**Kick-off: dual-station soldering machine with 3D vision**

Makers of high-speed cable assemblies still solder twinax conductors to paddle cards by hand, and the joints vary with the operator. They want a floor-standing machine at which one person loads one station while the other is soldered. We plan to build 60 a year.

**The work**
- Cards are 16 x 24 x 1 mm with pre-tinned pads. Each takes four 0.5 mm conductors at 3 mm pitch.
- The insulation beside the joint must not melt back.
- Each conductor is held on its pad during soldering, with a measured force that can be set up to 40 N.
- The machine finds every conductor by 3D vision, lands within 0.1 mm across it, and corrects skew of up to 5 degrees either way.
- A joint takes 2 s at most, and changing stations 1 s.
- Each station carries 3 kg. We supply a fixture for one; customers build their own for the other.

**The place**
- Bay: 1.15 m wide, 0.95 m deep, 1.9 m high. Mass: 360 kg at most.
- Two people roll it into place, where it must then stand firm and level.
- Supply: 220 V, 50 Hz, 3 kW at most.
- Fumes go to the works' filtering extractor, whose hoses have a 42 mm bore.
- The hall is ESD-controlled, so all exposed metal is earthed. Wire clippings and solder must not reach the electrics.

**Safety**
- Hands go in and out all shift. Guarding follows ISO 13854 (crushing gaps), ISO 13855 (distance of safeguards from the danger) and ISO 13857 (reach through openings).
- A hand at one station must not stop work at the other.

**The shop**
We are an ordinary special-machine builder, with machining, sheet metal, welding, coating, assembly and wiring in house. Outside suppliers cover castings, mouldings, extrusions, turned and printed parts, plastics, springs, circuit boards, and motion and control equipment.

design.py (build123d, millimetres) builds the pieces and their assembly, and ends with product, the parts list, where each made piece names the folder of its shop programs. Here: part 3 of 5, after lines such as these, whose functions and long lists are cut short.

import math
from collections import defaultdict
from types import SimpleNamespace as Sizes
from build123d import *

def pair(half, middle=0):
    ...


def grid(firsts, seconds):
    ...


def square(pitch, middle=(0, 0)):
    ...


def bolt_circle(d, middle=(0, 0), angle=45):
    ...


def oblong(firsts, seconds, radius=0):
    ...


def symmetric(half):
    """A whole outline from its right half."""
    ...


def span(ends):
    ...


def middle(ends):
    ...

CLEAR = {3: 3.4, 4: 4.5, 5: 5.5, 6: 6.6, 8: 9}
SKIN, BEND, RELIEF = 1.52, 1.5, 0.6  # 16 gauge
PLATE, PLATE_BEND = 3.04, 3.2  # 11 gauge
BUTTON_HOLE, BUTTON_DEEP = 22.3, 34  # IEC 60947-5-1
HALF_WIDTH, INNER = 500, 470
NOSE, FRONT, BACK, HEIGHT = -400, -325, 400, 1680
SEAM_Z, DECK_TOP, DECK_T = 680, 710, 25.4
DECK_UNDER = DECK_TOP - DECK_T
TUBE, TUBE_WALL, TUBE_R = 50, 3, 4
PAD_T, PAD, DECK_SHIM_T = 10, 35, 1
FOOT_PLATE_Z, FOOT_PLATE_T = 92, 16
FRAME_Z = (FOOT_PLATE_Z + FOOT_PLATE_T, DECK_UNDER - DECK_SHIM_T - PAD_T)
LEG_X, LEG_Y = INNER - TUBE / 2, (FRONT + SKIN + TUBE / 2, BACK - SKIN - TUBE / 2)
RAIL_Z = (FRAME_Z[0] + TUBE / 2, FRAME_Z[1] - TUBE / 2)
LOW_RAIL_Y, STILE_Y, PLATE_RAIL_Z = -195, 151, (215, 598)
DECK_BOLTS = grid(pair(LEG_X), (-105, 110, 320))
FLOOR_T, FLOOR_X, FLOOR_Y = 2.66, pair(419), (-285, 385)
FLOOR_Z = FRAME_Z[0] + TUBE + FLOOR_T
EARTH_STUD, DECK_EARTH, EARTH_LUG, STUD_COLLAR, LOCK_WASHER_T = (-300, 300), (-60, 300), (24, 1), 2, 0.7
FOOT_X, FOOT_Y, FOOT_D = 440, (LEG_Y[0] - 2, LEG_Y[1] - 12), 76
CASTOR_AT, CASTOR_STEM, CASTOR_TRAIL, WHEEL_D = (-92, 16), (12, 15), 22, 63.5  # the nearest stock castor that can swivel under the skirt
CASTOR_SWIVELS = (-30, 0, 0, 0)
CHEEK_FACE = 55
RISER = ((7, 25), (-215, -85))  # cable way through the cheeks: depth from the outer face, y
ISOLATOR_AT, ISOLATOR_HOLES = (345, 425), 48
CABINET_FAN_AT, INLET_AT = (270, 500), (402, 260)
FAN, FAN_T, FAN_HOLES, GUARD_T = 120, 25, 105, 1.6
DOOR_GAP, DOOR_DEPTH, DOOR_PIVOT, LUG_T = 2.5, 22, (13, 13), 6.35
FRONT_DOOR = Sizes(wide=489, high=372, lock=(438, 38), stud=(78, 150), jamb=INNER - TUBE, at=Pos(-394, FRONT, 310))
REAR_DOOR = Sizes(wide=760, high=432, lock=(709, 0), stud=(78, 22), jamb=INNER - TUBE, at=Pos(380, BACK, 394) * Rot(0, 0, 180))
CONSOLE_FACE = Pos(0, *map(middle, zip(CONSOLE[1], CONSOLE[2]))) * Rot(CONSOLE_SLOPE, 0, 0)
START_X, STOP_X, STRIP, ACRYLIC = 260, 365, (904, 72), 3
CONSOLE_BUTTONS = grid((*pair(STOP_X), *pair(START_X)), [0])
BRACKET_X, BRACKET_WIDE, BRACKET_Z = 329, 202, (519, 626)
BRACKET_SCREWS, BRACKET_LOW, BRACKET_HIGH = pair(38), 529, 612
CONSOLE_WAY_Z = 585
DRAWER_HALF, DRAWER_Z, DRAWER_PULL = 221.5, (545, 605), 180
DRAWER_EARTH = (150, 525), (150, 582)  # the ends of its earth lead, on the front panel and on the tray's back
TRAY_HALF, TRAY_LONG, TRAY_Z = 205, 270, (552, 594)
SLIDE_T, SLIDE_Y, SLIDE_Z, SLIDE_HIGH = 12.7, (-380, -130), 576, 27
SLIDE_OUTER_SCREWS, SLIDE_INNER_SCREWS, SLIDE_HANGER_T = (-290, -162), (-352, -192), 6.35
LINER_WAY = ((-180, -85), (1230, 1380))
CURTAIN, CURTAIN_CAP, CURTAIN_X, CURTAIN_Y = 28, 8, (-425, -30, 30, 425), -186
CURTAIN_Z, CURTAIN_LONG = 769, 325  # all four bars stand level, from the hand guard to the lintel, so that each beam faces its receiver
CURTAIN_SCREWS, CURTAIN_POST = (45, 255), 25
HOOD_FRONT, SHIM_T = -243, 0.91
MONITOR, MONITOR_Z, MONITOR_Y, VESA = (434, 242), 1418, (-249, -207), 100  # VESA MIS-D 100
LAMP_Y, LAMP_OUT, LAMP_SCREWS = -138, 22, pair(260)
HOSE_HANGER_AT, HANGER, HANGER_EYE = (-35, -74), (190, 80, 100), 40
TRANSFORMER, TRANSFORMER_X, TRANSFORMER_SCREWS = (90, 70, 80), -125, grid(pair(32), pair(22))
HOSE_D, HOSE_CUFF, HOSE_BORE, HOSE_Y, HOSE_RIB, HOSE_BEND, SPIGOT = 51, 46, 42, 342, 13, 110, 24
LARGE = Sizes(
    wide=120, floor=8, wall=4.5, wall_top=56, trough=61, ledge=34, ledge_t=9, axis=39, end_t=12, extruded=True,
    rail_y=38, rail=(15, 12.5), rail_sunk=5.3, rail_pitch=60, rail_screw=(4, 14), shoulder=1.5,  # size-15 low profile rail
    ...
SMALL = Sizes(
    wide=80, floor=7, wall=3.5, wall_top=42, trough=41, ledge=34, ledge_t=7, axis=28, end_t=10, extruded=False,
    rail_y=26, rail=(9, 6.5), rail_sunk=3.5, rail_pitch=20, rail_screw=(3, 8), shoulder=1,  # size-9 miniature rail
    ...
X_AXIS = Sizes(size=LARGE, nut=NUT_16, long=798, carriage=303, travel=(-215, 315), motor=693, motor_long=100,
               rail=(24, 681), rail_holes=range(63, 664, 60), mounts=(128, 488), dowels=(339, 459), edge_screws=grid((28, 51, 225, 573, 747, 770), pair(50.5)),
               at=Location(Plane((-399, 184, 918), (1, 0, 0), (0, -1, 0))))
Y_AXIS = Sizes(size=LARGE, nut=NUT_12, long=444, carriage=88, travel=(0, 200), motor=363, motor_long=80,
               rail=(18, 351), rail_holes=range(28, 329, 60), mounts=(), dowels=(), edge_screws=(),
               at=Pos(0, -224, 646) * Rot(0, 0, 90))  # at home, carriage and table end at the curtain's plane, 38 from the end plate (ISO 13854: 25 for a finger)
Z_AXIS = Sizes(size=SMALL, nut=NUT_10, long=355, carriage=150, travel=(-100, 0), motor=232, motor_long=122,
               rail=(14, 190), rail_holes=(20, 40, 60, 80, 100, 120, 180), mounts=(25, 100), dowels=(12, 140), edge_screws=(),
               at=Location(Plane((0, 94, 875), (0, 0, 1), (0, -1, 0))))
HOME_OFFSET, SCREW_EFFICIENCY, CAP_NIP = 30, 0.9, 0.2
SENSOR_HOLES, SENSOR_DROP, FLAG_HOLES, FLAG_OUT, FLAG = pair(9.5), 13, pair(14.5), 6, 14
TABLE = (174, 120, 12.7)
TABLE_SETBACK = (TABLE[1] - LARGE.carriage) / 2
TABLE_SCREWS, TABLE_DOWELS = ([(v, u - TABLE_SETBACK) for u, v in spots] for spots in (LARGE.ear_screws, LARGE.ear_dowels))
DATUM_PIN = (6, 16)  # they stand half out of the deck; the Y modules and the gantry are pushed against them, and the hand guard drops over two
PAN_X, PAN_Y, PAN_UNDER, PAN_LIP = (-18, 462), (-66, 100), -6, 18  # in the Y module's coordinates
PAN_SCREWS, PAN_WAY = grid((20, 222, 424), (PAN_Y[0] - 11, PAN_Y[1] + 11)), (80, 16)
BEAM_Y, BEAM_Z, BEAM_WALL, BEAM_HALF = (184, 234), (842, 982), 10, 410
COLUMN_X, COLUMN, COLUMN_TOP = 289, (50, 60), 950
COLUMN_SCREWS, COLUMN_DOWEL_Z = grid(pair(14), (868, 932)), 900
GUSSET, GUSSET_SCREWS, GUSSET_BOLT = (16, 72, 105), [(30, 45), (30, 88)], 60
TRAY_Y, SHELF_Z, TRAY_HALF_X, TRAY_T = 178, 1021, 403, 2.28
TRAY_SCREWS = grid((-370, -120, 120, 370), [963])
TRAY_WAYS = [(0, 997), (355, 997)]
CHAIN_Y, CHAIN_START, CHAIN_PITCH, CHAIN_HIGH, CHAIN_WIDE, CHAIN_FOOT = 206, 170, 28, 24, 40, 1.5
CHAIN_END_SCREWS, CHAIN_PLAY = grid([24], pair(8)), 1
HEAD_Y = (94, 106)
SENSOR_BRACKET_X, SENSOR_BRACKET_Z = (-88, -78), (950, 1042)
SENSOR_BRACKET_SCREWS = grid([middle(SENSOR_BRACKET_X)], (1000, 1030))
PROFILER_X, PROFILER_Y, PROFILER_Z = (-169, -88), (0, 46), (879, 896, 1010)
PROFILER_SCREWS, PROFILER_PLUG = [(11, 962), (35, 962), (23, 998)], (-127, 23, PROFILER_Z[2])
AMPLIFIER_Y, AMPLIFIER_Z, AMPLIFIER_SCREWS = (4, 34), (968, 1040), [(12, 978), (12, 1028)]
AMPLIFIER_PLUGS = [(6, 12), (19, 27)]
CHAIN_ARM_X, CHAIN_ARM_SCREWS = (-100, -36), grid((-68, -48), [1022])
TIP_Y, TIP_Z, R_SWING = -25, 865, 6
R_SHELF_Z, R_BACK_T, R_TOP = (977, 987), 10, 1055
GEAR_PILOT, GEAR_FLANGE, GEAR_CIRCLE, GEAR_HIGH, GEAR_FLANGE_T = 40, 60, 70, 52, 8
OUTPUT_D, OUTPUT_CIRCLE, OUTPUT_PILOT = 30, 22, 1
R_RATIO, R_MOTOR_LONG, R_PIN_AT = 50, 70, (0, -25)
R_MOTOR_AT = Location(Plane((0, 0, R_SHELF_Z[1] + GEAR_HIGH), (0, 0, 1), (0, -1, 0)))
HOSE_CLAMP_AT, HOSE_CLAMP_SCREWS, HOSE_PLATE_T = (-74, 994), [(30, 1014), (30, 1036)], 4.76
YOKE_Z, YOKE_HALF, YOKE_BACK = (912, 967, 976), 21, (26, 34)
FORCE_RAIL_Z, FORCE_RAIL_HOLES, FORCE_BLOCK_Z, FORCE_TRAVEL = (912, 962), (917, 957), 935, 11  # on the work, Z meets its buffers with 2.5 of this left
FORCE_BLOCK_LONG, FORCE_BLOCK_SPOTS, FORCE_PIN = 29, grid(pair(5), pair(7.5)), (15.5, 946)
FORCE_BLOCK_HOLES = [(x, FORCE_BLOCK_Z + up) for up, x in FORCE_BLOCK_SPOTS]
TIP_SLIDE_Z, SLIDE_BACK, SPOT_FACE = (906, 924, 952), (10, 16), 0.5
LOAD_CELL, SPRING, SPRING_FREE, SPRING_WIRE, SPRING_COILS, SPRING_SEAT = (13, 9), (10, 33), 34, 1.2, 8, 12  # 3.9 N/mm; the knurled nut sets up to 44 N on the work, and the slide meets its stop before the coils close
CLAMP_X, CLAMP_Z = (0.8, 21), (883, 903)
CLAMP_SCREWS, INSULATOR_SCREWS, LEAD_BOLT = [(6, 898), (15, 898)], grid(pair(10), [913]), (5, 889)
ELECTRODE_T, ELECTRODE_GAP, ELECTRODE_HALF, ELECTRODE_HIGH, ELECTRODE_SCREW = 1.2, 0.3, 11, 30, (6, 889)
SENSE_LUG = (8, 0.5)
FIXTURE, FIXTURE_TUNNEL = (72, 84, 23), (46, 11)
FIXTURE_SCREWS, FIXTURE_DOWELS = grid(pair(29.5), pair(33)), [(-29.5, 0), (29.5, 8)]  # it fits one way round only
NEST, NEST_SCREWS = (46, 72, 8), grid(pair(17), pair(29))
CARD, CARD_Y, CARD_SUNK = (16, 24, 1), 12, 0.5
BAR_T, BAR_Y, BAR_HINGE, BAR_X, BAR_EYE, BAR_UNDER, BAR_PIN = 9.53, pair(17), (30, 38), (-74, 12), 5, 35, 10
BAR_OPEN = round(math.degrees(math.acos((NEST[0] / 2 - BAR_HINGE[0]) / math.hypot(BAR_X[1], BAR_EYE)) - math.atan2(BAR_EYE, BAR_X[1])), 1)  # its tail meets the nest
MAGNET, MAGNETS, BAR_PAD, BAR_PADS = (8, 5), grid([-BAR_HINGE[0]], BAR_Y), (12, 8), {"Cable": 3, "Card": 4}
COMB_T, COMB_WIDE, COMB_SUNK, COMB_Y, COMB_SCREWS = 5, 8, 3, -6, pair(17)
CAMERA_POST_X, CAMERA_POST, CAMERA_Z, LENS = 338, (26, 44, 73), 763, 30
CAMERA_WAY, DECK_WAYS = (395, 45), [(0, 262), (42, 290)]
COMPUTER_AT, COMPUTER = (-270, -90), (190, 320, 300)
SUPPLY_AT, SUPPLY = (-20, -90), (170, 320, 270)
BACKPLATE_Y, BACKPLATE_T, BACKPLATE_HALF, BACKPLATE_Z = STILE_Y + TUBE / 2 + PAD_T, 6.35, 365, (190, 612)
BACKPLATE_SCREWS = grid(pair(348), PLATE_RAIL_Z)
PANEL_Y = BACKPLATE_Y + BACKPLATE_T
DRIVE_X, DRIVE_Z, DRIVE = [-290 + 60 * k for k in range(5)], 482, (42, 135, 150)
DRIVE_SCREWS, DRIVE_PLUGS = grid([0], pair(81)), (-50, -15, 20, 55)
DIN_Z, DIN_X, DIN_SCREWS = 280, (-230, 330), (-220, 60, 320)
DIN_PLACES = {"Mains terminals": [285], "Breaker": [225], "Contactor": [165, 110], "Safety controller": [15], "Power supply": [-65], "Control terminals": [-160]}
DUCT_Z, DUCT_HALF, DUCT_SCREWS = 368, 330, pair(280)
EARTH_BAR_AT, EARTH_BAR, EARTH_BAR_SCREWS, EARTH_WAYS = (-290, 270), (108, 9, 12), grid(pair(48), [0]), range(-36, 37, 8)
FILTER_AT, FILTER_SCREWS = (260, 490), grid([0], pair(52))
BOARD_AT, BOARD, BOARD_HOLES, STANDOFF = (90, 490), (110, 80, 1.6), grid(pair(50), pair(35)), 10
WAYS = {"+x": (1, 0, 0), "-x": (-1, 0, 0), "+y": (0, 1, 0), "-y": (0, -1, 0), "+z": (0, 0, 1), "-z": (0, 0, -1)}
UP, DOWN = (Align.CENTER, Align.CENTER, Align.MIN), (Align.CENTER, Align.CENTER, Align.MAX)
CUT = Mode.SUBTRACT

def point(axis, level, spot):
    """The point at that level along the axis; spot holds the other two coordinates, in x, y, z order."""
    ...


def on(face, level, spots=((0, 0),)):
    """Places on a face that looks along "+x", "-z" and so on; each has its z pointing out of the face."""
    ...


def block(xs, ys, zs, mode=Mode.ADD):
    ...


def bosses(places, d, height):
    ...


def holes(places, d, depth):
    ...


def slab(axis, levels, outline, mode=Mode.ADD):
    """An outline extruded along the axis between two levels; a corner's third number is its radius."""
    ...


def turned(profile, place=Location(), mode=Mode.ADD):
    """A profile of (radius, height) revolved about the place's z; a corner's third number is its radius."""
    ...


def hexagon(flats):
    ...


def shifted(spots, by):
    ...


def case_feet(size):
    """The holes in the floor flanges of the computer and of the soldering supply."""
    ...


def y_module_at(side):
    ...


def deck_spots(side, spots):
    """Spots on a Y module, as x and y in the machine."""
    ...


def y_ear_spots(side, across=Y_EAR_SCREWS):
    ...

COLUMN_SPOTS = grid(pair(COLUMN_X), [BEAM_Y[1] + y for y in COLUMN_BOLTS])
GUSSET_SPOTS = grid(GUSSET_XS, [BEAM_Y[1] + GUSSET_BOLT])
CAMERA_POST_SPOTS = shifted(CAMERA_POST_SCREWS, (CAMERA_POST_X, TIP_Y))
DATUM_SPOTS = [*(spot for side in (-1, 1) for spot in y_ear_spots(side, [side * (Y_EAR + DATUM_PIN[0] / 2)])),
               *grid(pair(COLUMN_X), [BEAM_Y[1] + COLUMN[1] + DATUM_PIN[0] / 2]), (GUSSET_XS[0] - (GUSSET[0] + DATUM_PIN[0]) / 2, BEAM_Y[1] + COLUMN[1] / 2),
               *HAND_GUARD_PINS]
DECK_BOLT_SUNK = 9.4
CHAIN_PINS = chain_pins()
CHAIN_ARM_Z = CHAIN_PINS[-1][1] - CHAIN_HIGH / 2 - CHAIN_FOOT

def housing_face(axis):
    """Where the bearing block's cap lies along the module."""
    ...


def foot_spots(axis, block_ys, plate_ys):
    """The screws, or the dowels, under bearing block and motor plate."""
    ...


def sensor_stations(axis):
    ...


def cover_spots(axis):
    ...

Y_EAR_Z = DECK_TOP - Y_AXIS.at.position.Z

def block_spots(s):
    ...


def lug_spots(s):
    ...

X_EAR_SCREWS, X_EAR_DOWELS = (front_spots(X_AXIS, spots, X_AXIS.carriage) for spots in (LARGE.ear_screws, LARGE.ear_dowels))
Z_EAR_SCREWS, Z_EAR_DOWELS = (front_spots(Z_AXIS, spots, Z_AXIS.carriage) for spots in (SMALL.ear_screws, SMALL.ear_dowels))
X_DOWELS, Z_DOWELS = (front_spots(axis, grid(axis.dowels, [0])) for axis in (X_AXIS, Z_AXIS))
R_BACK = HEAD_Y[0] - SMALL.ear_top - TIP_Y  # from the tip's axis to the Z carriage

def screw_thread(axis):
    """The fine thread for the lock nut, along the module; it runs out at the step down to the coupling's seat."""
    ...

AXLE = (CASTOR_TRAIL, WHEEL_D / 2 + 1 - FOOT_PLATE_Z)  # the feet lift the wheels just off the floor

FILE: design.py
def make_slide_outer():
    with BuildPart() as part:
        block((0, SLIDE_T - 2), SLIDE_Y, pair(SLIDE_HIGH / 2))
        block((4, 8), SLIDE_Y, pair(SLIDE_HIGH / 2 - 2), CUT)
        block((4, SLIDE_T), SLIDE_Y, pair(8), CUT)
        holes(on("-x", 0, grid(SLIDE_OUTER_SCREWS, [0])), 4, 4)
    return part.part


def make_slide_inner():
    with BuildPart() as part:
        block((4.1, 7.9), SLIDE_Y, pair(SLIDE_HIGH / 2 - 2.1))
        block((4.1, SLIDE_T), SLIDE_Y, pair(7.8))
        holes(on("+x", SLIDE_T, grid(SLIDE_INNER_SCREWS, [0])), 4, SLIDE_T)
    return part.part

def make_keyboard():
    with BuildPart() as part:
        slab("z", (0, 12), oblong(pair(150), pair(58), 6))
        with Locations((0, 0, 12)):
            with GridLocations(19, 19, 15, 5):
                Box(16, 16, 5, align=UP)
    return part.part


def make_mouse():
    with BuildPart() as part:
        slab("z", (0, 30), oblong(pair(24), pair(42), 22))
        fillet(part.faces().sort_by(Axis.Z)[-1].edges(), 20)
        bosses([Pos(-2.5, 18, 23) * Rot(0, 90, 0)], 20, 5)
    return part.part


def make_earth_point():
    with BuildPart() as part:
        turned([(0, 0), (29, 0), (29, 40, 24), (0, 40)])
    return part.part


def make_wrist_band():
    with BuildPart() as part:
        turned(oblong((29.5, 32), (0, 24), 1))
    return part.part


def make_strap_lead():
    with BuildPart() as part:
        turned([(0, 58), *[(4.5 + k % 2, 58 + 4 * k) for k in range(28)], (0, 166)], on("+x", 0)[0])
        turned([(0, 108), (6.8, 108, 1), (6.8, 144, 1), (0, 144)], on("+x", 0)[0])  # the resistor's sleeve
    return part.part


def make_strap_clip():
    with BuildPart() as part:
        slab("x", (0, 52), oblong(pair(7), pair(7), 3))
    return part.part


def button_barrel(bezel):
    turned([(0, -BUTTON_DEEP), (9, -BUTTON_DEEP), (9, -26), (11, -26), (11, 0), (14.5, 0), *bezel])


def make_push_button():
    with BuildPart() as part:
        button_barrel([(14.5, 4), (13, 6), (11, 6), (11, 1), (0, 1)])
    return part.part


def make_shrouded_button():
    with BuildPart() as part:
        with BuildSketch():
            with Locations((0, 8)):
                Ellipse(22, 16)
        extrude(amount=4)
        holes(on("+z", 4), 22, 3)
        add(make_push_button())
    return part.part


def make_button_cap(high):
    with BuildPart() as part:
        turned([(0, 1), (10.8, 1), (10.8, high, 2), (0, high)])
    return part.part


def make_stop_button():
    with BuildPart() as part:
        button_barrel([(14.5, 13, 1), (0, 13)])
    return part.part


def make_mushroom():
    with BuildPart() as part:
        turned([(0, 13), (11, 13), (11, 16), (17.5, 18), (17.5, 28, 4), (11, 29), (10, 28), (0, 29.5)])
    return part.part


def make_isolator_plate():
    with BuildPart() as part:
        slab("z", (0, 4), oblong(pair(36), pair(36), 3))
        slab("z", (4, 10), oblong(pair(33), pair(33), 4))
        turned([(28.5, 10), (32.5, 10), (32, 18, 1), (28.5, 18)])  # padlock collar
        holes(on("-z", 0, square(ISOLATOR_HOLES)), 4, 8)
        holes(on("-z", 0), 10.1, 10)
    return part.part


def make_isolator_knob():
    with BuildPart() as part:
        turned([(0, -12), (5, -12), (5, 10), (28, 10), (27, 19, 3), (0, 19)])
        slab("z", (19, 34), [(-26, -3, 2), (26, -7, 4), (26, 7, 4), (-26, 3, 2)])
    return part.part


def make_isolator_switch():
    with BuildPart() as part:
        slab("z", (0, 4), oblong(pair(30), pair(30), 3))
        block(pair(19), pair(28), (4, 62))
        holes(on("+z", 4, square(ISOLATOR_HOLES)), CLEAR[4], 4)
        holes(on("-z", 0), 10.1, 14)
    return part.part


def make_monitor():
    with BuildPart() as part:
        (wide, high), (front, back) = MONITOR, MONITOR_Y
        slab("y", (front, front + 20), oblong(pair(wide / 2), pair(high / 2), 2))
        slab("y", (front, back), oblong(pair(150), pair(80), 12))
        slab("y", (front, HOOD_FRONT - ACRYLIC - 0.3), [(108, -high / 2), (116, -high / 2 - 9, 3), (200, -high / 2 - 9, 3), (206, -high / 2)])
        bosses(on("-y", front, grid(range(124, 193, 17), [-high / 2 - 4])), 4, 0.8)  # its keys
        block(pair(wide / 2 - 8), (front, front + 1), pair(high / 2 - 8), CUT)
        block(pair(wide / 2 - 2.5), (front + 1, front + 2.3), pair(high / 2 - 2.5), CUT)
        holes(on("+y", back, square(VESA)), 4, 9)
    return part.part


def make_monitor_screen():
    with BuildPart() as part:
        block(pair(MONITOR[0] / 2 - 4), (MONITOR_Y[0] + 1, MONITOR_Y[0] + 2), pair(MONITOR[1] / 2 - 4))
    return part.part


def make_curtain_bar(side):
    """Its window looks to that side."""
    with BuildPart() as part:
        ends = (CURTAIN_CAP, CURTAIN_LONG - CURTAIN_CAP)
        slab("z", ends, oblong(pair(CURTAIN / 2), pair(CURTAIN / 2), 2.5))
        block(pair(1, side * CURTAIN / 2), pair(7), ends, CUT)
        holes(on("+y", CURTAIN / 2, grid([0], CURTAIN_SCREWS)), 4, 8)
    return part.part


def make_curtain_cap():
    with BuildPart() as part:
        slab("z", (0, CURTAIN_CAP), oblong(pair(CURTAIN / 2), pair(CURTAIN / 2), 3))
    return part.part


def make_curtain_boot():
    """A top cap whose flap covers the plug."""
    with BuildPart() as part:
        add(make_curtain_cap())
        slab("y", (-CURTAIN / 2 - 2, -CURTAIN / 2), symmetric([(9, -15, 6), (CURTAIN / 2, 0), (CURTAIN / 2, 11)]))
    return part.part


def make_lamp():
    """Two tabs hold it out behind the lintel, from where it shines down on the tables."""
    with BuildPart() as part:
        slab("x", pair(LAMP_SCREWS[1] + 10), oblong(pair(12, LAMP_OUT), (-4, 16), 3))
        for x in LAMP_SCREWS:
            block(pair(8, x), (-7, LAMP_OUT), (0, 2))
        holes(on("+z", 2, grid(LAMP_SCREWS, [0])), CLEAR[4], 2)
    return part.part


def make_fan_frame():
    with BuildPart() as part:
        slab("z", (0, FAN_T), oblong(pair(FAN / 2), pair(FAN / 2), 5))
        holes(on("+z", FAN_T), FAN - 5, FAN_T)
        block(pair(FAN / 2 - 1), pair(2.5), (0, 3))
        block(pair(2.5), pair(FAN / 2 - 1), (0, 3))
        bosses(on("+z", 0), 42, 3)
        bosses(on("+z", 3), 8, 12)
        holes(on("+z", FAN_T, square(FAN_HOLES)), CLEAR[4], FAN_T)
    return part.part


def make_fan_impeller():
    with BuildPart() as part:
        bosses(on("+z", 4), 42, 19)
        with Locations(*[Rot(0, 0, 360 * k / 7) * Pos(36, 0, 13.5) * Rot(38, 0, 0) for k in range(7)]):
            Box(38, 26, 1.4)
        holes(on("-z", 4), 8.05, 11)
    return part.part


def make_fan_guard():
    with BuildPart() as part:
        with BuildSketch(Plane.XY.offset(GUARD_T)):
            for r in range(55, 5, -8):
                Circle(r + GUARD_T / 2)
                Circle(r - GUARD_T / 2, mode=CUT)
        extrude(amount=GUARD_T)
        with BuildSketch():
            for angle in pair(45):
                Rectangle(FAN_HOLES * math.sqrt(2), GUARD_T, rotation=angle)
            with Locations(*square(FAN_HOLES)):
                Circle(4.2)
                Circle(2.3, mode=CUT)
        extrude(amount=GUARD_T)
    return part.part


def make_fume_hose(corners):
    """Corrugated, with a plain cuff at each end that stretches over its spigot."""
    with BuildLine() as path:
        FilletPolyline(*[(x, 0, z) for x, z in corners], radius=HOSE_BEND)
    line = path.wire()
    ribs = round((line.length - 2 * SPIGOT - 8) / HOSE_RIB)
    step = (line.length - 2 * SPIGOT - 8) / ribs / 2
    stations = [0, *(SPIGOT + 4 + k * step for k in range(2 * ribs + 1)), line.length]
    planes = [Plane(line @ (s / line.length), (0, 1, 0), line % (s / line.length)) for s in stations]
    radii = [HOSE_CUFF / 2, *((HOSE_D if k % 2 else HOSE_CUFF) / 2 for k in range(2 * ribs + 1)), HOSE_CUFF / 2]
    outside = [Wire.make_circle(r, plane) for r, plane in zip(radii, planes)]
    inside = [Wire.make_circle(HOSE_BORE / 2 - 0.3, plane) for plane in (planes[0], *planes[1:-1:2], planes[-1])]
    skins = [face for rings in (outside, inside) for face in Shell.make_loft(rings, ruled=True).faces()]
    with BuildPart() as part:
        add(Solid(Shell([*skins, Face(outside[0], [inside[0]]), Face(outside[-1], [inside[-1]])])), clean=False)
    return part.part


def make_hose_clip():
    with BuildPart() as part:
        turned(oblong((HOSE_CUFF / 2, HOSE_CUFF / 2 + 0.8), pair(4.5)))
        block(pair(8), (-HOSE_CUFF / 2 - 0.3, -HOSE_CUFF / 2 - 8), pair(4.5))
    return part.part


# ---------------------------------------------------------------- bought: electrics

def floor_case(size):
    wide, deep, high = size
    slab("y", pair(deep / 2), oblong(pair(wide / 2), (0, high), 4))
    block(pair(wide / 2 + 22), pair(deep / 2 - 70), (0, 2))
    holes(on("+z", 2, case_feet(size)), CLEAR[5], 2)
    with Locations(*[(0, -deep / 2, 25 + 10 * k) for k in range(8)]):
        Box(wide - 50, 4, 4, mode=CUT)  # air inlet


def make_computer():
    with BuildPart() as part:
        floor_case(COMPUTER)
        bosses(on("-y", -COMPUTER[1] / 2, [(55, 250)]), 16, 3)
    return part.part


def make_soldering_supply():
    with BuildPart() as part:
        floor_case(SUPPLY)
        block(pair(55), pair(2, -SUPPLY[1] / 2), (180, 240), CUT)  # display
        bosses(on("-y", -SUPPLY[1] / 2, [(0, 145)]), 28, 12)
        bosses(on("+z", SUPPLY[2], grid(pair(20), [100])), 18, 14)  # sockets for the transformer and the sense pair
    return part.part


def make_pulse_transformer():
    with BuildPart() as part:
        long, wide, high = TRANSFORMER
        slab("z", (0, high), oblong(pair(long / 2), pair(wide / 2), 4))
        bosses(on("+x", long / 2, grid(pair(10), [HANGER[2] - HANGER_EYE])), 14, 10)  # secondary terminals
        bosses(on("-y", -wide / 2, [(0, high / 2)]), 18, 10)  # primary socket
        holes(on("-z", 0, TRANSFORMER_SCREWS), 5, 11)
    return part.part


def make_servo_drive():
    with BuildPart() as part:
        wide, deep, high = DRIVE
        block(pair(wide / 2), (0, deep), pair(high / 2))
        block(pair(wide / 2), (0, 3), pair(high / 2 + 12))
        for z in DRIVE_PLUGS:
            block(pair(9), (deep, deep + 8), pair(11, z))  # keyed plugs
        holes(on("+y", 3, DRIVE_SCREWS), CLEAR[4], 3)
    return part.part


def make_mains_filter():
    with BuildPart() as part:
        slab("y", (0, 45), oblong(pair(28), pair(44), 4))
        block(pair(14), (0, 1.5), pair(59))
        holes(on("+y", 1.5, FILTER_SCREWS), CLEAR[4], 1.5)
    return part.part


def make_din_rail():  # EN 60715, 35 x 7.5
    with BuildPart() as part:
        slab("x", DIN_X, [p[::-1] for p in symmetric([(13.5, 0), (13.5, 6.5), (17.5, 6.5), (17.5, 7.5), (12.5, 7.5), (12.5, 1)])])
        holes(on("+y", 1, grid(DIN_SCREWS, [0])), CLEAR[4], 1)
    return part.part


def make_rail_device(wide, deep, high):
    """Switchgear that clips onto the 35 mm rail, with a row of terminals above and below."""
    with BuildPart() as part:
        slab("x", pair(wide / 2), [p[::-1] for p in symmetric([(17.55, 7.5), (17.55, 6.45), (16.9, 6.45), (18, 4), (high / 2, 4), (high / 2, deep - 14), (22, deep - 14), (22, deep)])])
        poles = wide // 15
        holes(on("+y", deep - 14, grid([15 * (k - (poles - 1) / 2) for k in range(poles)], pair(high / 2 - 6))), 6, 5)
    return part.part


def make_wire_duct():
    with BuildPart() as part:
        block(pair(DUCT_HALF), (0, 45), pair(20))
        block(pair(DUCT_HALF), (2, 45), pair(18.5), CUT)
        with Locations(*[(x, 30, 0) for x in range(10 - DUCT_HALF, DUCT_HALF, 30)]):
            Box(12, 40, 50, mode=CUT)
        holes(on("+y", 2, grid(DUCT_SCREWS, [0])), CLEAR[4], 2)
    return part.part


def make_standoff():
    with BuildPart() as part:
        slab("z", (0, STANDOFF), hexagon(5.5))
        bosses(on("-z", 0), 3, 5)
        holes(on("+z", STANDOFF), 3, 7)
    return part.part


def grown(ends, by):
    return min(ends) - by, max(ends) + by


def make_riser_grommet():
    """Lines the cable way between a lower and an upper cheek, which hold its flange between them."""
    with BuildPart() as part:
        for levels, by, mode in (((-5, 6), -0.2, Mode.ADD), ((0, 1), 2, Mode.ADD), ((-5, 6), -2, CUT)):
            slab("z", levels, oblong(pair(span(RISER[0]) / 2 + by), grown(RISER[1], by), 5 + by), mode)
    return part.part


def make_liner_grommet():
    with BuildPart() as part:
        face, out = SKIN / 2, SKIN / 2 + 1.5
        for levels, by, mode in ((pair(out), 0, Mode.ADD), ((face, out), 1, Mode.ADD), ((-out, -face), 1, Mode.ADD), (pair(out), -2.5, CUT)):
            slab("x", levels, oblong(grown(LINER_WAY[0], by), grown(LINER_WAY[1], by), 12 + by), mode)
    return part.part


def make_grommet(hole, t):
    with BuildPart() as part:
        r, lip = hole / 2, min(2, hole / 12)
        turned([(r - 2.5, -t - 1.5), (r + lip, -t - 1.5), (r + lip, -t), (r, -t), (r, 0), (r + 2, 0), (r + 2, 1.5), (r - 2.5, 1.5)])
    return part.part


# ---------------------------------------------------------------- putting it together

PLACES, BODIES, JOINS, JOINTS, STOPS = defaultdict(list), defaultdict(list), [], [], []
COUPLES, DRIVES, SPRINGS, LUGS = [], [], [], {}
HERE = Location()


def xyz(vector):
    return [round(v, 4) + 0 for v in vector]


class Bench:
    """A sub-assembly: where it lies in the machine, and the steps that build it."""

    def __init__(self, name, at=HERE, body="frame"):
        self.name, self.at, self.body, self.steps = name, at, body, []

    def spot(self, *local):
        return xyz((self.at * Pos(*local)).position)

    def way(self, way):
        return xyz(Vector(self.spot(*WAYS[way])) - self.at.position)

    def copy(self, piece, place, body=None):
        PLACES[piece].append(self.at * place)
        name = f"{piece}-{len(PLACES[piece])}"
        BODIES[body or self.body].append(name)
        return name

    def step(self, names, way, travel):
        self.steps.append({"put": names, "from": way, "travel": travel} if self.steps else {"put": names})

    def round_the_corner(self, *moves):
        """The last step's way goes on outward by these moves."""
        step = self.steps[-1]
        step["path"] = [xyz(Vector(step.pop("from")) * step.pop("travel")), *map(xyz, moves)]

    def put(self, piece, place=HERE, way="+z", travel=60, body=None, **joins):
        """One copy; weld=other, press=other and so on join it."""
        name = self.copy(piece, place, body)
        self.step([name], self.way(way), travel)
        for how, others in joins.items():
            JOINS.extend([name, other, how] for other in ([others] if isinstance(others, str) else others))
        return name

    def unit(self, parts, way="+z", travel=60):
        """The parts of one bought unit, each as piece, place and perhaps body."""
        names = [self.copy(*part) for part in parts]
        self.step(names, self.way(way), travel)
        return names

    def fit(self, piece, places, travel, body=None, **joins):
        """Screws, nuts and pins, which come in along their own axes."""
        names = [self.copy(piece, place, body) for place in places]
        self.step(names, xyz(Plane(self.at * places[0]).z_dir), travel)
        JOINS.extend([name, other, how] for how, other in joins.items() for name in names)
        return names

    def screws(self, kind, m, length, places, body=None, travel=None):
        """In the modules, the head and the door pivots, screws go in with medium threadlocker."""
        return self.fit(f"{kind} screw M{m}x{length}", places, travel or length + 2, body)

    def take(self, other, way="+z", travel=60):
        first = not self.steps
        self.steps.append({"group": other.name, "steps": other.steps})
        self.steps.append({"put": ["@" + other.name], **({} if first else {"from": self.way(way), "travel": travel})})

    def joint(self, name, kind, base, moves, at, axis, **more):
        JOINTS.append({"name": name, "type": kind, "on": base, "moves": moves, "at": self.spot(*at), "axis": self.way(axis), **more})


def weld_door_frame(bench, door, panel, lug, jamb):
    """Two pivot lugs and the stop, on the back of the panel."""
    under, inward = -door.high / 2 - DOOR_GAP, "+y" if door is FRONT_DOOR else "-y"
    for z in (under - LUG_T, -under):
        bench.put(lug, door.at * Pos(*DOOR_PIVOT, z), inward, weld=[panel, jamb])
    return bench.put("Door stop", door.at * Pos(door.wide, 0, 0), inward, 20, weld=panel)


def earth(bench, name, place, sheet=None, way_out=()):
    """One lug for one bonding lead: on a stud welded to the sheet, or under a screw. The spot is masked from the coat, and the toothed washer bites into it."""
    def fit(piece, at, **joins):
        bench.fit(piece, [at], 30, **joins)
        if way_out:
            bench.round_the_corner(*way_out)

    if sheet:
        fit("Earth stud", place, weld=sheet)
        place *= Pos(0, 0, STUD_COLLAR)
    fit("Toothed lock washer", place)
    place *= Pos(0, 0, LOCK_WASHER_T)
    fit("Earth lug", place)
    fit("Nut M6" if sheet else "Cap screw M6x12", place * Pos(0, 0, EARTH_LUG[1]))
    LUGS[name] = [(bench.at * place * Pos(EARTH_LUG[0] + out, 0, 3.2)).position for out in (0, 18)]


def foot_plates():
    return [(Pos(sx * FOOT_X, FOOT_Y[sy > 0], FOOT_PLATE_Z + FOOT_PLATE_T / 2) * Rot(180 * (sy > 0), 180 * (sx < 0), 0)) for sx in (-1, 1) for sy in (-1, 1)]


def weld_base(cell):
    """MIG-welded tube frame; the skins are stitch-welded to it, and the whole is powder-coated."""
    b = Bench("base")
    legs = {(x, y): b.put("Leg", Pos(x, y, FRAME_Z[0])) for x in pair(LEG_X) for y in LEG_Y}
    for place, leg in zip(foot_plates(), legs.values()):
        b.put("Foot plate", place, "-z", weld=leg)
    sides = {(x, z): b.put("Side rail", Pos(x, middle(LEG_Y), z), weld=[legs[x, y] for y in LEG_Y]) for z in RAIL_Z for x in pair(LEG_X)}
    tops = [b.put("Cross rail", Pos(0, y, RAIL_Z[1]), weld=[legs[x, y] for x in pair(LEG_X)]) for y in LEG_Y]
    lows = [b.put("Cross rail", Pos(0, LEG_Y[1], RAIL_Z[0]), weld=[legs[x, LEG_Y[1]] for x in pair(LEG_X)])]
    lows += [b.put("Cross rail", Pos(0, y, RAIL_Z[0]), weld=[sides[x, RAIL_Z[0]] for x in pair(LEG_X)]) for y in (LOW_RAIL_Y, middle(LEG_Y))]
    stiles = [b.put("Stile", Pos(x, STILE_Y, middle(RAIL_Z)), "+y", weld=[sides[x, z] for z in RAIL_Z]) for x in pair(LEG_X)]
    for z in PLATE_RAIL_Z:
        rail = b.put("Cross rail", Pos(0, STILE_Y, z), "+y", weld=stiles)
        b.fit("Frame pad", on("+y", STILE_Y + TUBE / 2, [spot for spot in BACKPLATE_SCREWS if spot[1] == z]), 30, weld=rail)
    for x, y in DECK_BOLTS:
        b.put("Frame pad", Pos(x, y, FRAME_Z[1]), weld=sides[x, RAIL_Z[1]])
    floor = Bench("floor")
    sheet = floor.put("Floor", Pos(0, 0, FLOOR_Z), weld=lows)
    floor.fit("Clinch nut M5", on("-z", FLOOR_Z - FLOOR_T, shifted(case_feet(COMPUTER), COMPUTER_AT) + shifted(case_feet(SUPPLY), SUPPLY_AT)), 5, press=sheet)
    b.take(floor, "+z", 10)
    b.round_the_corner((0, -750, 0))
    skins = Bench("front skin"), Bench("rear skin")
    front = skins[0].put("Front panel", Pos(0, FRONT, 0), weld=[tops[0], *(legs[x, LEG_Y[0]] for x in pair(LEG_X))])
    rear = skins[1].put("Rear panel", Pos(0, BACK, 0), weld=[tops[1], *(legs[x, LEG_Y[1]] for x in pair(LEG_X))])
    skins[0].fit("Clinch nut M5", on("+y", FRONT + SKIN, [(x + a, BRACKET_LOW) for x, a in grid(pair(BRACKET_X), BRACKET_SCREWS)]), 5, press=front)
    stops = (weld_door_frame(skins[0], FRONT_DOOR, front, "Front door lug", legs[-LEG_X, LEG_Y[0]]),
             weld_door_frame(skins[1], REAR_DOOR, rear, "Rear door lug", legs[LEG_X, LEG_Y[1]]))
    b.take(skins[0], "-y")
    b.take(skins[1], "+y")
    for x in pair(TRAY_HALF + SLIDE_T + SLIDE_HANGER_T / 2):
        b.put("Slide hanger", Pos(x, 0, 0), "-z", weld=[tops[0], front])
    for side, hand, way in ((-1, "left", "-x"), (1, "right", "+x")):
        cheek = b.put(f"Lower cheek {hand}", Pos(side * HALF_WIDTH, 0, 0), way, weld=rear)
        b.put("Cheek filler", Pos(side * (HALF_WIDTH - CHEEK_FACE + SKIN / 2), 0, 0), "+x" if side < 0 else "-x", weld=[cheek, front])
    cell.take(b)
    return stops


def fit_feet(cell):
    for plate, swivel in zip(foot_plates(), CASTOR_SWIVELS):
        x, y, _ = plate.position
        castor = Pos(*tuple((plate * Pos(*CASTOR_AT)).position)[:2], FOOT_PLATE_Z) * Rot(0, 0, swivel)
        axle = castor * Pos(AXLE[0], 0, AXLE[1])
        cell.unit([("Castor fork", castor), ("Castor axle", axle), ("Castor wheel", axle)], "-z")
        b = Bench(f"foot {len(PLACES['Foot']) + 1}", Pos(x, y, 0))
        b.unit([("Foot", HERE), ("Foot pad", HERE)])
        b.fit("Nut M16", on("+z", FOOT_PLATE_Z - 14.8), 60)
        cell.take(b, "-z", 80)


def fit_fan(bench, place, way):
    bench.unit([("Fan frame", place), ("Fan impeller", place)], way, 120)


def fit_electrics(cell):
    for piece, size, at in (("Computer", COMPUTER, COMPUTER_AT), ("Soldering supply", SUPPLY, SUPPLY_AT)):
        cell.put(piece, Pos(*at, FLOOR_Z), "-y", 480)
        cell.screws("Button", 5, 8, on("+z", FLOOR_Z + 2, shifted(case_feet(size), at)))
    earth(cell, "frame", Pos(*EARTH_STUD, FLOOR_Z) * Rot(0, 0, -90), "Floor-1")

    fan = on("+x", SKIN - HALF_WIDTH, [CABINET_FAN_AT])[0]
    fit_fan(cell, fan, "+x")
    cell.screws("Button", 4, 35, on("-x", -HALF_WIDTH, square(FAN_HOLES, CABINET_FAN_AT)))
    cell.put("Fan guard", fan * Pos(0, 0, FAN_T), "+x", 20)
    cell.fit("Nut M4", on("+x", SKIN - HALF_WIDTH + FAN_T + GUARD_T, square(FAN_HOLES, CABINET_FAN_AT)), 12)

    handle = on("-y", FRONT, [ISOLATOR_AT])[0]
    cell.unit([("Isolator plate", handle), ("Isolator knob", handle)], "-y")
    cell.put("Isolator switch", on("+y", FRONT + SKIN, [ISOLATOR_AT])[0], "+y")
    cell.screws("Cap", 4, 12, on("+y", FRONT + SKIN + 4, square(ISOLATOR_HOLES, ISOLATOR_AT)))
    cell.fit("Mains inlet", on("+y", BACK, [INLET_AT]), 20)
    cell.fit("Inlet nut", on("-y", BACK - SKIN, [INLET_AT]), 80)

    b = Bench("backplate")
    b.put("Backplate", Pos(0, BACKPLATE_Y, 0))
    rail = b.put("DIN rail", Pos(0, PANEL_Y, DIN_Z), "+y")
    b.screws("Button", 4, 6, on("+y", PANEL_Y + 1, grid(DIN_SCREWS, [DIN_Z])))
    b.put("Wire duct", Pos(0, PANEL_Y, DUCT_Z), "+y")
    b.screws("Button", 4, 8, on("+y", PANEL_Y + 2, grid(DUCT_SCREWS, [DUCT_Z])))
    b.put("Mains filter", Pos(point("y", PANEL_Y, FILTER_AT)), "+y")
    b.screws("Button", 4, 8, on("+y", PANEL_Y + 1.5, shifted(FILTER_SCREWS, FILTER_AT)))
    b.put("Earth bar", Pos(point("y", PANEL_Y, EARTH_BAR_AT)), "+y")
    b.screws("Cap", 4, 14, on("+y", PANEL_Y + EARTH_BAR[1], shifted(EARTH_BAR_SCREWS, EARTH_BAR_AT)))
    b.fit("Standoff", on("+y", PANEL_Y, shifted(BOARD_HOLES, BOARD_AT)), 10)
    b.put("Interface board", on("+y", PANEL_Y + STANDOFF, [BOARD_AT])[0], "+y")
    b.screws("Button", 3, 6, on("+y", PANEL_Y + STANDOFF + BOARD[2], shifted(BOARD_HOLES, BOARD_AT)))
    for x in DRIVE_X:
        b.put("Servo drive", Pos(x, PANEL_Y, DRIVE_Z), "+y", 160)
        b.screws("Button", 4, 8, on("+y", PANEL_Y + 3, shifted(DRIVE_SCREWS, (x, DRIVE_Z))))
    for piece, xs in DIN_PLACES.items():
        for x in xs:
            b.put(piece, Pos(x, PANEL_Y, DIN_Z), "+y", 160, snap=rail)
    cell.take(b, "+y", 260)
    cell.fit("Washer M8", on("+y", PANEL_Y, BACKPLATE_SCREWS), 20)
    cell.screws("Cap", 8, 16, on("+y", PANEL_Y + 1.6, BACKPLATE_SCREWS))


def fit_buttons(bench, kinds, places, from_the_middle=False):
    """Each goes in from the front through acrylic and sheet, and a ring nut holds it."""
    for (barrel, cap), place in zip(kinds, places):
        bench.step([bench.copy(barrel, place), bench.copy(cap, place)], xyz(Plane(place).z_dir), 45)
        bench.fit("Ring nut", [place * Pos(0, 0, -ACRYLIC - SKIN) * Rot(180, 0, 0)], BUTTON_DEEP - ACRYLIC)
        if from_the_middle:
            bench.round_the_corner((-place.position.X, 0, 0), (0, 80, 0))


STOP, START = ("Stop button", "Mushroom"), ("Push button", "Green cap")


def fit_console(cell):
    b = Bench("console")
    top = b.put("Console top")
    ends = [b.put(f"Console end {hand}", HERE, "-z", weld=top) for hand in ("left", "right")]
    for x, end in zip(pair(BRACKET_X), ends):
        plate = Bench(f"console bracket {1 + (x > 0)}", Pos(x, FRONT, 0))
        bracket = plate.put("Console bracket", weld=end)
        plate.fit("Clinch nut M5", on("-y", -PLATE, grid(BRACKET_SCREWS, [BRACKET_HIGH])), 5, press=bracket)
        b.take(plate, "+y")
    earth(b, "console", CONSOLE_FACE * Pos(180, 0, -SKIN) * Rot(180, 0, 0), top)
    b.put("Console strip", CONSOLE_FACE, "-y", glue=top)  # on foam tape, which is not drawn
    fit_buttons(b, (STOP, STOP, START, START), [CONSOLE_FACE * place for place in on("+z", ACRYLIC, CONSOLE_BUTTONS)], from_the_middle=True)
    cell.take(b, "-y", 100)
    xs = [x + a for x, a in grid(pair(BRACKET_X), BRACKET_SCREWS)]
    cell.screws("Button", 5, 8, on("-y", FRONT - PLATE, grid(xs, [BRACKET_LOW])))
    cell.screws("Button", 5, 8, on("+y", FRONT + SKIN, grid(xs, [BRACKET_HIGH])), travel=80)
    cell.fit("Console grommet", on("+y", FRONT + SKIN, grid(pair(BRACKET_X), [CONSOLE_WAY_Z])), 80)

    earth(cell, "front panel", on("+y", FRONT + SKIN, [DRAWER_EARTH[0]])[0] * Rot(0, 0, 90), "Front panel-1", [(0, 40, 0), (0, 0, 250)])  # in behind the top rail
    b = Bench("drawer", body="drawer")
    tray = b.put("Drawer tray", Pos(0, NOSE + SKIN, TRAY_Z[0]))
    b.put("Drawer front", Pos(0, NOSE, DRAWER_Z[0]), "-y", weld=tray)
    earth(b, "drawer", on("+y", NOSE + SKIN + TRAY_LONG, [DRAWER_EARTH[1]])[0] * Rot(0, 0, 90), tray)
    for side, out, within in ((-1, "-x", "+x"), (1, "+x", "-x")):
        place = Pos(side * (TRAY_HALF + SLIDE_T), 0, SLIDE_Z) * Rot(0, 180 * (side > 0), 0)
        slide = b.unit([("Slide outer", place, "frame"), ("Slide inner", place)], out)
        b.screws("Button", 4, 6, on(within, side * (TRAY_HALF - SKIN), grid(SLIDE_INNER_SCREWS, [SLIDE_Z])))
    b.put("Keyboard", Pos(0, NOSE + 85, TRAY_Z[0] + SKIN), rests=tray)
    cell.take(b, "-y", 300)
    for side, out in ((-1, "-x"), (1, "+x")):
        cell.screws("Button", 4, 10, on(out, side * (TRAY_HALF + SLIDE_T + SLIDE_HANGER_T), grid(SLIDE_OUTER_SCREWS, [SLIDE_Z])), travel=20)
        cell.round_the_corner((0, 40, 0), (0, 0, 200))
    cell.joint("drawer", "slide", "frame", "drawer", (TRAY_HALF + SLIDE_T / 2, middle(SLIDE_Y), SLIDE_Z), "-y", range=[0, DRAWER_PULL], holds_by=slide)


def screw_module(name, letter, axis, at, base, torque, speed):
    """Builds one module without its cover, with its two joints, its couple and its drive."""
    s, nut, z = axis.size, axis.nut, "Z " * (axis.size is SMALL)
    slider, spindle = f"{name} carriage", f"{name} screw"
    face, nose, wide, dowel = housing_face(axis), axis.carriage - s.carriage / 2, s.thrust[2], f"Dowel {s.m}x{s.dowel}"

    def sized(piece):
        return z + piece if z else piece.capitalize()

    def along(u):
        return on("+x", u, [(0, s.axis)])[0]

    def bearing(bench, kind, u, way):
        return bench.unit([(sized(f"{kind} outer ring"), along(u)), (sized(f"{kind} inner ring"), along(u), spindle)], way, 20)[1]

    support = Bench(f"{name} bearing block", at, base)
    housing = support.put(sized("bearing block"), Pos(face, 0, 0))
    support.fit(dowel, on("-z", s.floor + s.dowel / 2 - 0.5, foot_spots(axis, [0], [])), 10, press=housing)
    bumper = support.fit(sized("bumper"), on("-x", face - s.housing_long, [(0, s.axis)]), 30, glue=housing)[0]
    rings = [bearing(support, "thrust", face - k * wide, "+x") for k in (2, 1)]
    support.put(sized("bearing cap"), Pos(face, 0, s.axis), "+x")
    support.screws("Button", 3, 8, on("+x", face + PLATE, square(s.cap_holes, (0, s.axis))))

    motor = Bench(f"{name} motor", at, base)
    plate = motor.put(sized("motor plate"), Pos(axis.motor, 0, 0))
    motor.fit(dowel, on("-z", s.floor + s.dowel / 2 - 0.5, foot_spots(axis, [], s.plate_dowels)), 10, press=plate)
    flange = Pos(axis.motor, 0, s.axis)
    stator, rotor = motor.unit([(f"{letter} motor", flange), (f"{letter} rotor", flange, spindle)], "+x")
    motor.screws("Cap", *s.motor_screw, on("+x", axis.motor + s.flange_t, bolt_circle(s.circle, (0, s.axis))), travel=axis.motor_long + 20)

    line = Bench(f"{name} drive line", at, base)
    screw, ball_nut = line.unit([(f"{letter} ball screw", along(0), spindle), (f"{letter} ball nut", Pos(nose, 0, s.axis), slider)])
    bracket = line.put(f"{letter} nut bracket", Pos(nose, 0, 0), "+x", axis.motor - nose, slider)
    line.screws("Cap", nut.m, nut.bolt, on("-x", nose - nut.flange[2], bolt_circle(nut.circle, (0, s.axis), nut.angle)), slider)
    line.take(support, "+x")
    line.put(sized("screw spacer"), along(face), "+x", 40, spindle)
    line.fit(sized("lock nut"), [along(face + s.spacer)], 30, spindle)
    coupling = line.put(sized("coupling"), along(screw_thread(axis)[1] + 0.5 + s.coupling[1] / 2), "+x", 30, spindle, clamp=screw)
    line.take(motor, "+x")
    rings.append(bearing(line, "idle", -s.idle[2] - 0.5, "-x"))
    JOINS.extend([[coupling, rotor, "clamp"], *([ring, screw, "press"] for ring in rings)])

    b = Bench(f"{name} module", at, base)
    bed = b.put(f"{letter} base")
    for way, u in (("-x", s.dowel / 2), ("+x", axis.long - s.dowel / 2)):
        b.fit(dowel, on(way, u, s.end_dowels), 10, press=bed)
    for v in pair(s.rail_y):
        b.unit([(f"{letter} rail", Pos(0, v, s.ledge)), *((f"{letter} guide block", Pos(axis.carriage + u, v, s.ledge), slider) for u in s.blocks)])
    b.screws("Cap", *s.rail_screw, on("+z", s.ledge + s.rail[1] - s.rail_sunk, grid(axis.rail_holes, pair(s.rail_y))))
    b.take(line, "+z", 80)
    b.screws("Sunk", s.m, s.foot_screw, on("-z", 0.2, foot_spots(axis, s.foot_screws, s.plate_screws)))
    bridge = b.put(sized("carriage"), Pos(axis.carriage, 0, 0), body=slider)
    for spots, length in ((block_spots(s), s.block_screw[1]), (lug_spots(s), s.lug_screw)):
        b.screws("Cap", s.m, length, on("+z", s.top - s.sunk, shifted(spots, (axis.carriage, 0))), slider)
    b.fit(f"Dowel {s.ear_m}x12", on("+z", s.ear_top - 6.5, shifted(s.ear_dowels, (axis.carriage, 0))), 10, slider, press=bridge)
    for u, way, turn in ((0, "-x", 0), (axis.long, "+x", 180)):
        end = Pos(u, 0, 0) * Rot(0, 0, turn)
        closure = Bench(f"{name} {'motor' if u else 'idle'} end", at * end, base)
        closure.put(f"{letter} end plate")
        if not u:
            buffer = closure.fit(sized("buffer"), on("+x", 0, s.buffers), 12)[0]
        b.take(closure, way)
        b.screws("Cap", s.m, s.end_screw, [end * place for place in on("-x", s.m + 0.4 - s.end_t, s.end_screws)])
    for u in sensor_stations(axis):
        b.put("Slot sensor", Pos(u, s.wide / 2, s.wall_top - SENSOR_DROP), "+y")
        b.screws("Button", 3, 8, on("+y", s.wide / 2 + 3.6, [(u + a, s.wall_top - SENSOR_DROP) for a in SENSOR_HOLES]))
    b.put("Sensor flag", Pos(axis.carriage, s.wide / 2, s.under + 5), body=slider)
    b.screws("Cap", 3, 10, on("+y", s.wide / 2 + FLAG_OUT, [(axis.carriage + a, s.under + 5) for a in FLAG_HOLES]), slider)

    ends = grown(axis.travel, s.overtravel)
    b.joint(name, "slide", base, slider, (axis.carriage, 0, s.axis), "+x", range=list(ends))
    b.joint(spindle, "hinge", base, spindle, (face - wide, 0, s.axis), "+x")
    STOPS.extend({"joint": name, "at": end, "between": meet} for end, meet in zip(ends, ([bridge, buffer], [bracket, bumper])))
    COUPLES.append({"follows": spindle, "drive": name, "ratio": -360 / nut.lead, "between": [screw, ball_nut], "unit": True})
    thrust = round(SCREW_EFFICIENCY * torque * math.tau / nut.lead * 1000)
    DRIVES.append({"joint": name, "by": [stator, rotor], "rated": thrust, "peak": 3 * thrust, "speed": speed, "brake": axis is Z_AXIS})
    return b


def cover_module(cell, letter, axis, at):
    s = axis.size
    cell.fit(f"{letter} cover", [at * Pos(0, 0, s.cover_z)], 30)
    cell.screws("Button", 3, 8, [at * place for place in on("+z", s.cover_z + s.cover_t, cover_spots(axis))])


def table_top(side):
    return Pos((y_module_at(side) * Pos(Y_AXIS.carriage + TABLE_SETBACK, 0, LARGE.ear_top + TABLE[2])).position)

def fit_stations(cell):
    for side, name in ((-1, "y1"), (1, "y2")):
        cell.take(screw_module(name, "Y", Y_AXIS, y_module_at(side), "frame", 0.64, 500), "+z", 100)
        cell.screws("Button", 5, 16, on("+z", DECK_TOP + LARGE.cover_z - Y_EAR_Z, y_ear_spots(side)))
        cover_module(cell, "Y", Y_AXIS, y_module_at(side))
        cell.put("Table", table_top(side), body=f"{name} carriage")
        cell.screws("Cap", 5, 16, [table_top(side) * place for place in on("+z", -6, TABLE_SCREWS)], f"{name} carriage")

    b = Bench("fixture", table_top(-1), "y1 carriage")
    base, top = b.put("Fixture base"), FIXTURE[2] + NEST[2]
    b.fit("Dowel 6x16", on("-z", 8.5, FIXTURE_DOWELS), 12, press=base)
    b.screws("Button", 3, 6, on("-y", -FIXTURE[1] / 2, [(0, FIXTURE[2] - 6)]))
    b.fit("Magnet", on("+z", BAR_UNDER - MAGNET[1] - 0.1, MAGNETS), 10, glue=base)
    nest = b.put("Nest", Pos(0, 0, FIXTURE[2]))
    b.screws("Cap", 3, 10, on("+z", top - 3.4, NEST_SCREWS))
    b.put("Cable comb", Pos(0, COMB_Y, top - COMB_SUNK))
    b.screws("Cap", 3, 18, on("+z", top - COMB_SUNK + COMB_T, grid(COMB_SCREWS, [COMB_Y])))
    b.put("Paddle card", Pos(0, CARD_Y, top - CARD_SUNK), rests=nest)
    b.put("Cable end", Pos(0, 0, top), rests=nest)
    for y, way, work in zip(BAR_Y, ("-y", "+y"), BAR_PADS):
        name, hinge = f"{work.lower()} clamp", point("y", y, BAR_HINGE)
        flap = Bench(name, b.at, name)
        bar = flap.put("Clamp bar", Pos(hinge))
        flap.put(f"{work} pad", Pos(0, y, BAR_UNDER), "-z", glue=bar)
        b.take(flap)
        b.fit("Shoulder screw 6x10", on(way, y - math.copysign(BAR_PIN / 2, y), [BAR_HINGE]), 20)
        b.joint(name, "hinge", "y1 carriage", name, tuple(hinge), "+y", range=[0, BAR_OPEN], holds_by="hand")
        STOPS.extend({"joint": name, "at": end, "between": [bar, other]} for end, other in ((0, base), (BAR_OPEN, nest)))
    cell.take(b)
    cell.screws("Cap", 5, 25, [table_top(-1) * place for place in on("+z", FIXTURE[2] - 7, FIXTURE_SCREWS)], "y1 carriage")


def fit_deck(cell):
    """Y modules, tip camera and gantry are bolted to the deck before it is lowered onto its pads; the shims are peeled until it lies flat."""
    plate = Bench("deck")
    deck = plate.put("Deck", Pos(0, 0, DECK_TOP))
    plate.fit("Dowel 6x16", on("+z", DECK_TOP - DATUM_PIN[1] / 2, DATUM_SPOTS), 12, press=deck)
    fit_stations(plate)
    plate.fit("Deck grommet", on("+z", DECK_TOP, DECK_WAYS), 30)
    plate.fit("Camera grommet", on("+z", DECK_TOP, [CAMERA_WAY]), 30)
    b = Bench("tip camera", Pos(CAMERA_POST_X, TIP_Y, CAMERA_Z))
    b.put("Camera post", Pos(0, 0, DECK_TOP - CAMERA_Z))
    b.unit([("Tip lens", on("-x", 0)[0]), ("Tip camera", HERE), ("Ring light", on("-x", 0)[0])], "+x", 80)
    b.fit("Set screw", on("+y", LENS / 2 - 0.03 + 8), 12)
    plate.take(b)
    plate.screws("Cap", 5, 35, on("-z", DECK_UNDER, CAMERA_POST_SPOTS))
    bridge = Bench("bridge")  # the columns take their distance from the beam's dowel holes
    beam = bridge.put("Beam", Pos(0, middle(BEAM_Y), middle(BEAM_Z)))
    bridge.fit("Dowel 6x16", on("-y", BEAM_Y[0] + 8.5, X_DOWELS), 12, press=beam)
    for x in pair(COLUMN_X):
        b = Bench(f"column {1 + (x > 0)}", Pos(x, BEAM_Y[1], DECK_TOP))
        column = b.put("Column")
        b.fit("Dowel 6x16", on("-y", 8.5, [(0, COLUMN_DOWEL_Z - DECK_TOP)]), 12, press=column)
        for side, way in ((-1, "-x"), (1, "+x")):
            b.put("Gusset", Pos(side * (COLUMN[0] + GUSSET[0]) / 2, 0, 0), way)
            b.screws("Cap", 6, 25, on(way, side * (COLUMN[0] / 2 + GUSSET[0]), GUSSET_SCREWS))
        bridge.take(b, "+y")
        bridge.screws("Cap", 6, 50, on("+y", BEAM_Y[1] + COLUMN[1] - 20, shifted(COLUMN_SCREWS, (x, 0))))
    plate.take(bridge)
    plate.screws("Cap", 8, 40, on("-z", DECK_UNDER, COLUMN_SPOTS + GUSSET_SPOTS))
    earth(plate, "deck", on("-z", DECK_UNDER, [DECK_EARTH])[0] * Rot(0, 0, -90))
    for side in (-1, 1):
        b = Bench(f"catch pan {1 + (side > 0)}", y_module_at(side))
        b.put("Catch pan", Pos(0, 0, PAN_UNDER))
        b.fit("Pan grommet", on("+x", PAN_X[1], [PAN_WAY]), 10)
        plate.take(b, "-z")
        plate.screws("Button", 4, 8, on("-z", DECK_UNDER - SKIN, deck_spots(side, PAN_SCREWS)))
    cell.fit("Deck shim", on("+z", DECK_UNDER - DECK_SHIM_T, DECK_BOLTS), 10)
    cell.take(plate)
    cell.screws("Cap", 8, 25, on("+z", DECK_TOP - DECK_BOLT_SUNK, DECK_BOLTS))
    return deck


def fit_gantry(cell):
    cell.take(screw_module("x", "X", X_AXIS, X_AXIS.at, "frame", 1.27, 800), "-y")
    cell.screws("Cap", 6, 18, [X_AXIS.at * place for place in on("+z", LARGE.floor, grid(X_AXIS.mounts, LARGE.mount_y))])
    cell.screws("Button", 4, 45, [X_AXIS.at * place for place in on("+z", LARGE.ledge + LARGE.shoulder, X_AXIS.edge_screws)])
    cover_module(cell, "X", X_AXIS, X_AXIS.at)
    b = Bench("chain tray")
    tray = b.put("Chain tray")
    b.fit("Clinch nut M4", on("-z", SHELF_Z - TRAY_T, shifted(CHAIN_END_SCREWS, (CHAIN_START, CHAIN_Y))), 5, press=tray)
    b.fit("Tray grommet", on("+y", BEAM_Y[1] + TRAY_T, TRAY_WAYS), 20)
    cell.take(b)
    cell.screws("Button", 4, 10, on("+y", BEAM_Y[1] + TRAY_T, TRAY_SCREWS))


def electrode_holder():
    """The electrode on its two copper clamps, which are insulated from each other and from the slide."""
    b = Bench("electrode holder", Pos(0, TIP_Y, 0), "tip")
    slide = b.put("Tip slide")
    b.put("Insulator", HERE, "-z")
    b.screws("Cap", 3, 12, on("+y", SLIDE_BACK[1], INSULATOR_SCREWS))
    for side, hand, way in ((-1, "left", "-x"), (1, "right", "+x")):
        b.put(f"Electrode clamp {hand}", HERE, "-y")
        b.screws("Cap", 3, 12, on("+y", SLIDE_BACK[1], [(side * x, z) for x, z in CLAMP_SCREWS]))
        b.fit("Cable lug", on(way, side * CLAMP_X[1], [LEAD_BOLT]), 10)
        b.screws("Cap", 4, 8, on(way, side * (CLAMP_X[1] + 1.5), [LEAD_BOLT]))
    b.put("Electrode", Pos(0, 0, TIP_Z), "-y")
    b.fit("Sense lug", on("-y", -ELECTRODE_T / 2, symmetric([ELECTRODE_SCREW])), 10)
    b.screws("Cap", 3, 8, on("-y", -ELECTRODE_T / 2 - SENSE_LUG[1], symmetric([ELECTRODE_SCREW])))
    return b, slide


def r_unit():
    """Gearhead, force slide and electrode on their bracket."""
    b = Bench("R unit", Pos(0, TIP_Y, 0), "z carriage")
    b.put("R bracket")
    gear = Pos(0, 0, R_SHELF_Z[1])
    _, output, wave = b.unit([("Gearhead case", gear), ("Gearhead output", gear, "tip yoke"), ("Wave generator", gear, "r rotor")])
    b.screws("Cap", 4, 16, on("+z", R_SHELF_Z[1] + GEAR_FLANGE_T, bolt_circle(GEAR_CIRCLE)))
    stator, rotor = b.unit([("R motor", R_MOTOR_AT), ("R rotor", R_MOTOR_AT, "r rotor")])
    JOINS.append([wave, rotor, "clamp"])
    b.screws("Cap", *SMALL.motor_screw, on("+z", R_SHELF_Z[1] + GEAR_HIGH + SMALL.flange_t, bolt_circle(SMALL.circle)), travel=R_MOTOR_LONG + 20)

    b.body = "tip yoke"
    b.put("Tip yoke", HERE, "-z")
    b.screws("Cap", 3, 14, on("-z", YOKE_Z[1], bolt_circle(OUTPUT_CIRCLE)))
    guide = Location(Plane((0, YOKE_BACK[0], 0), (0, 0, 1), (0, -1, 0)))
    b.unit([("Force rail", guide), ("Force block", guide * Pos(FORCE_BLOCK_Z, 0, 0), "tip")], "-y")
    b.screws("Cap", *SMALL.rail_screw, on("-y", YOKE_BACK[0] - SMALL.rail[1] + SMALL.rail_sunk, grid([0], FORCE_RAIL_HOLES)))
    b.put("Load cell", Pos(0, 0, YOKE_Z[1]), "-z")
    spring_z = TIP_SLIDE_Z[1] - SPRING_SEAT
    b.fit("Thin nut M4", on("-z", spring_z + SPRING[1] + 11.2), 25)
    b.fit("Knurled nut", on("-z", spring_z + SPRING[1] + 9.2), 25)
    spring = b.put("Force spring", Pos(0, 0, spring_z), "-z")
    tip, slide = electrode_holder()
    b.take(tip, "-z")
    b.screws("Cap", 3, 8, on("-y", SLIDE_BACK[0] + SPOT_FACE, FORCE_BLOCK_HOLES), "tip")
    pin = b.fit("Shoulder screw 6x20", on("-y", YOKE_BACK[0], [FORCE_PIN]), 40)[0]
    b.fit("Shoulder screw 6x12", on("-z", R_SHELF_Z[0], [R_PIN_AT]), 30, "z carriage")

    b.joint("r", "hinge", "z carriage", "tip yoke", (0, 0, R_SHELF_Z[1]), "+z", range=list(pair(R_SWING)))  # the controller's limits; the stop lies 2 degrees beyond
    b.joint("r rotor", "hinge", "z carriage", "r rotor", (0, 0, R_SHELF_Z[1] + GEAR_HIGH), "+z")
    b.joint("force slide", "slide", "tip yoke", "tip", (0, YOKE_BACK[0] - 4, FORCE_BLOCK_Z), "+z", range=[0, FORCE_TRAVEL])
    STOPS.extend({"joint": "force slide", "at": end, "between": [slide, pin]} for end in (0, FORCE_TRAVEL))
    COUPLES.append({"follows": "r rotor", "drive": "r", "ratio": -R_RATIO, "between": [wave, output], "unit": True})
    DRIVES.append({"joint": "r", "by": [stator, rotor], "rated": 3.5, "peak": 8.3, "speed": 180, "brake": False})  # the gearhead's ratings
    SPRINGS.append({"copy": spring, "from": ["tip", b.spot(0, 0, spring_z)], "to": ["tip yoke", b.spot(0, 0, spring_z + SPRING[1])]})
    return b


def fit_head(cell):
    b = Bench("head plate", body="x carriage")
    plate = b.put("Head plate", Pos(0, HEAD_Y[0], 0))
    b.fit("Dowel 4x12", on("-y", HEAD_Y[0] + 6.5, Z_DOWELS), 10, press=plate)
    b.put("Sensor bracket", Pos(SENSOR_BRACKET_X[0], 0, 0), "-y")
    b.screws("Cap", 5, 20, on("+y", HEAD_Y[1], SENSOR_BRACKET_SCREWS))
    arm = Bench("chain arm", body="x carriage")
    sheet = arm.put("Chain arm")
    arm.fit("Clinch nut M4", on("-z", CHAIN_ARM_Z - PLATE, shifted(CHAIN_END_SCREWS, (CHAIN_PINS[-1][0], CHAIN_Y))), 5, press=sheet)
    b.take(arm, "+y")
    b.screws("Cap", 5, 12, on("+y", HEAD_Y[1] + PLATE, CHAIN_ARM_SCREWS))
    cell.take(b, "-y", 150)
    cell.body = "x carriage"
    cell.screws("Cap", 5, 16, on("-y", HEAD_Y[0] + 6, X_EAR_SCREWS))
    cell.unit([("Profiler", Pos(PROFILER_X[1], 0, 0)), ("Profiler plug", Pos(*PROFILER_PLUG))], "-x")
    cell.screws("Cap", 4, 12, on("+x", SENSOR_BRACKET_X[1] - 4.5, PROFILER_SCREWS))
    amplifier = Pos(SENSOR_BRACKET_X[1], 0, 0)
    cell.unit([("Amplifier", amplifier), *(("Amplifier plug", amplifier * Pos(*spot, AMPLIFIER_Z[1])) for spot in AMPLIFIER_PLUGS)], "+x")
    cell.screws("Cap", 3, 18, on("+x", SENSOR_BRACKET_X[1] + 12, AMPLIFIER_SCREWS))
    cell.take(screw_module("z", "Z", Z_AXIS, Z_AXIS.at, "x carriage", 0.32, 250), "-y", 100)
    cell.screws("Cap", 4, 16, [Z_AXIS.at * place for place in on("+z", SMALL.floor, grid(Z_AXIS.mounts, SMALL.mount_y))])
    cover_module(cell, "Z", Z_AXIS, Z_AXIS.at)

    cell.body = "z carriage"
    cell.take(r_unit(), "-y")
    cell.screws("Cap", 4, 18, on("-y", TIP_Y + R_BACK - R_BACK_T, Z_EAR_SCREWS))
    cell.put("Hose plate", Pos(SMALL.wide / 2, 0, 0), "+x")
    cell.screws("Button", 4, 12, on("+x", SMALL.wide / 2 + HOSE_PLATE_T, HOSE_CLAMP_SCREWS))
    cell.fit("Hose fitting", on("+x", SMALL.wide / 2 + HOSE_PLATE_T, [HOSE_CLAMP_AT]), 20)
    cell.fit("Fitting nut", on("-x", SMALL.wide / 2, [HOSE_CLAMP_AT]), 12)
    cell.body = "frame"
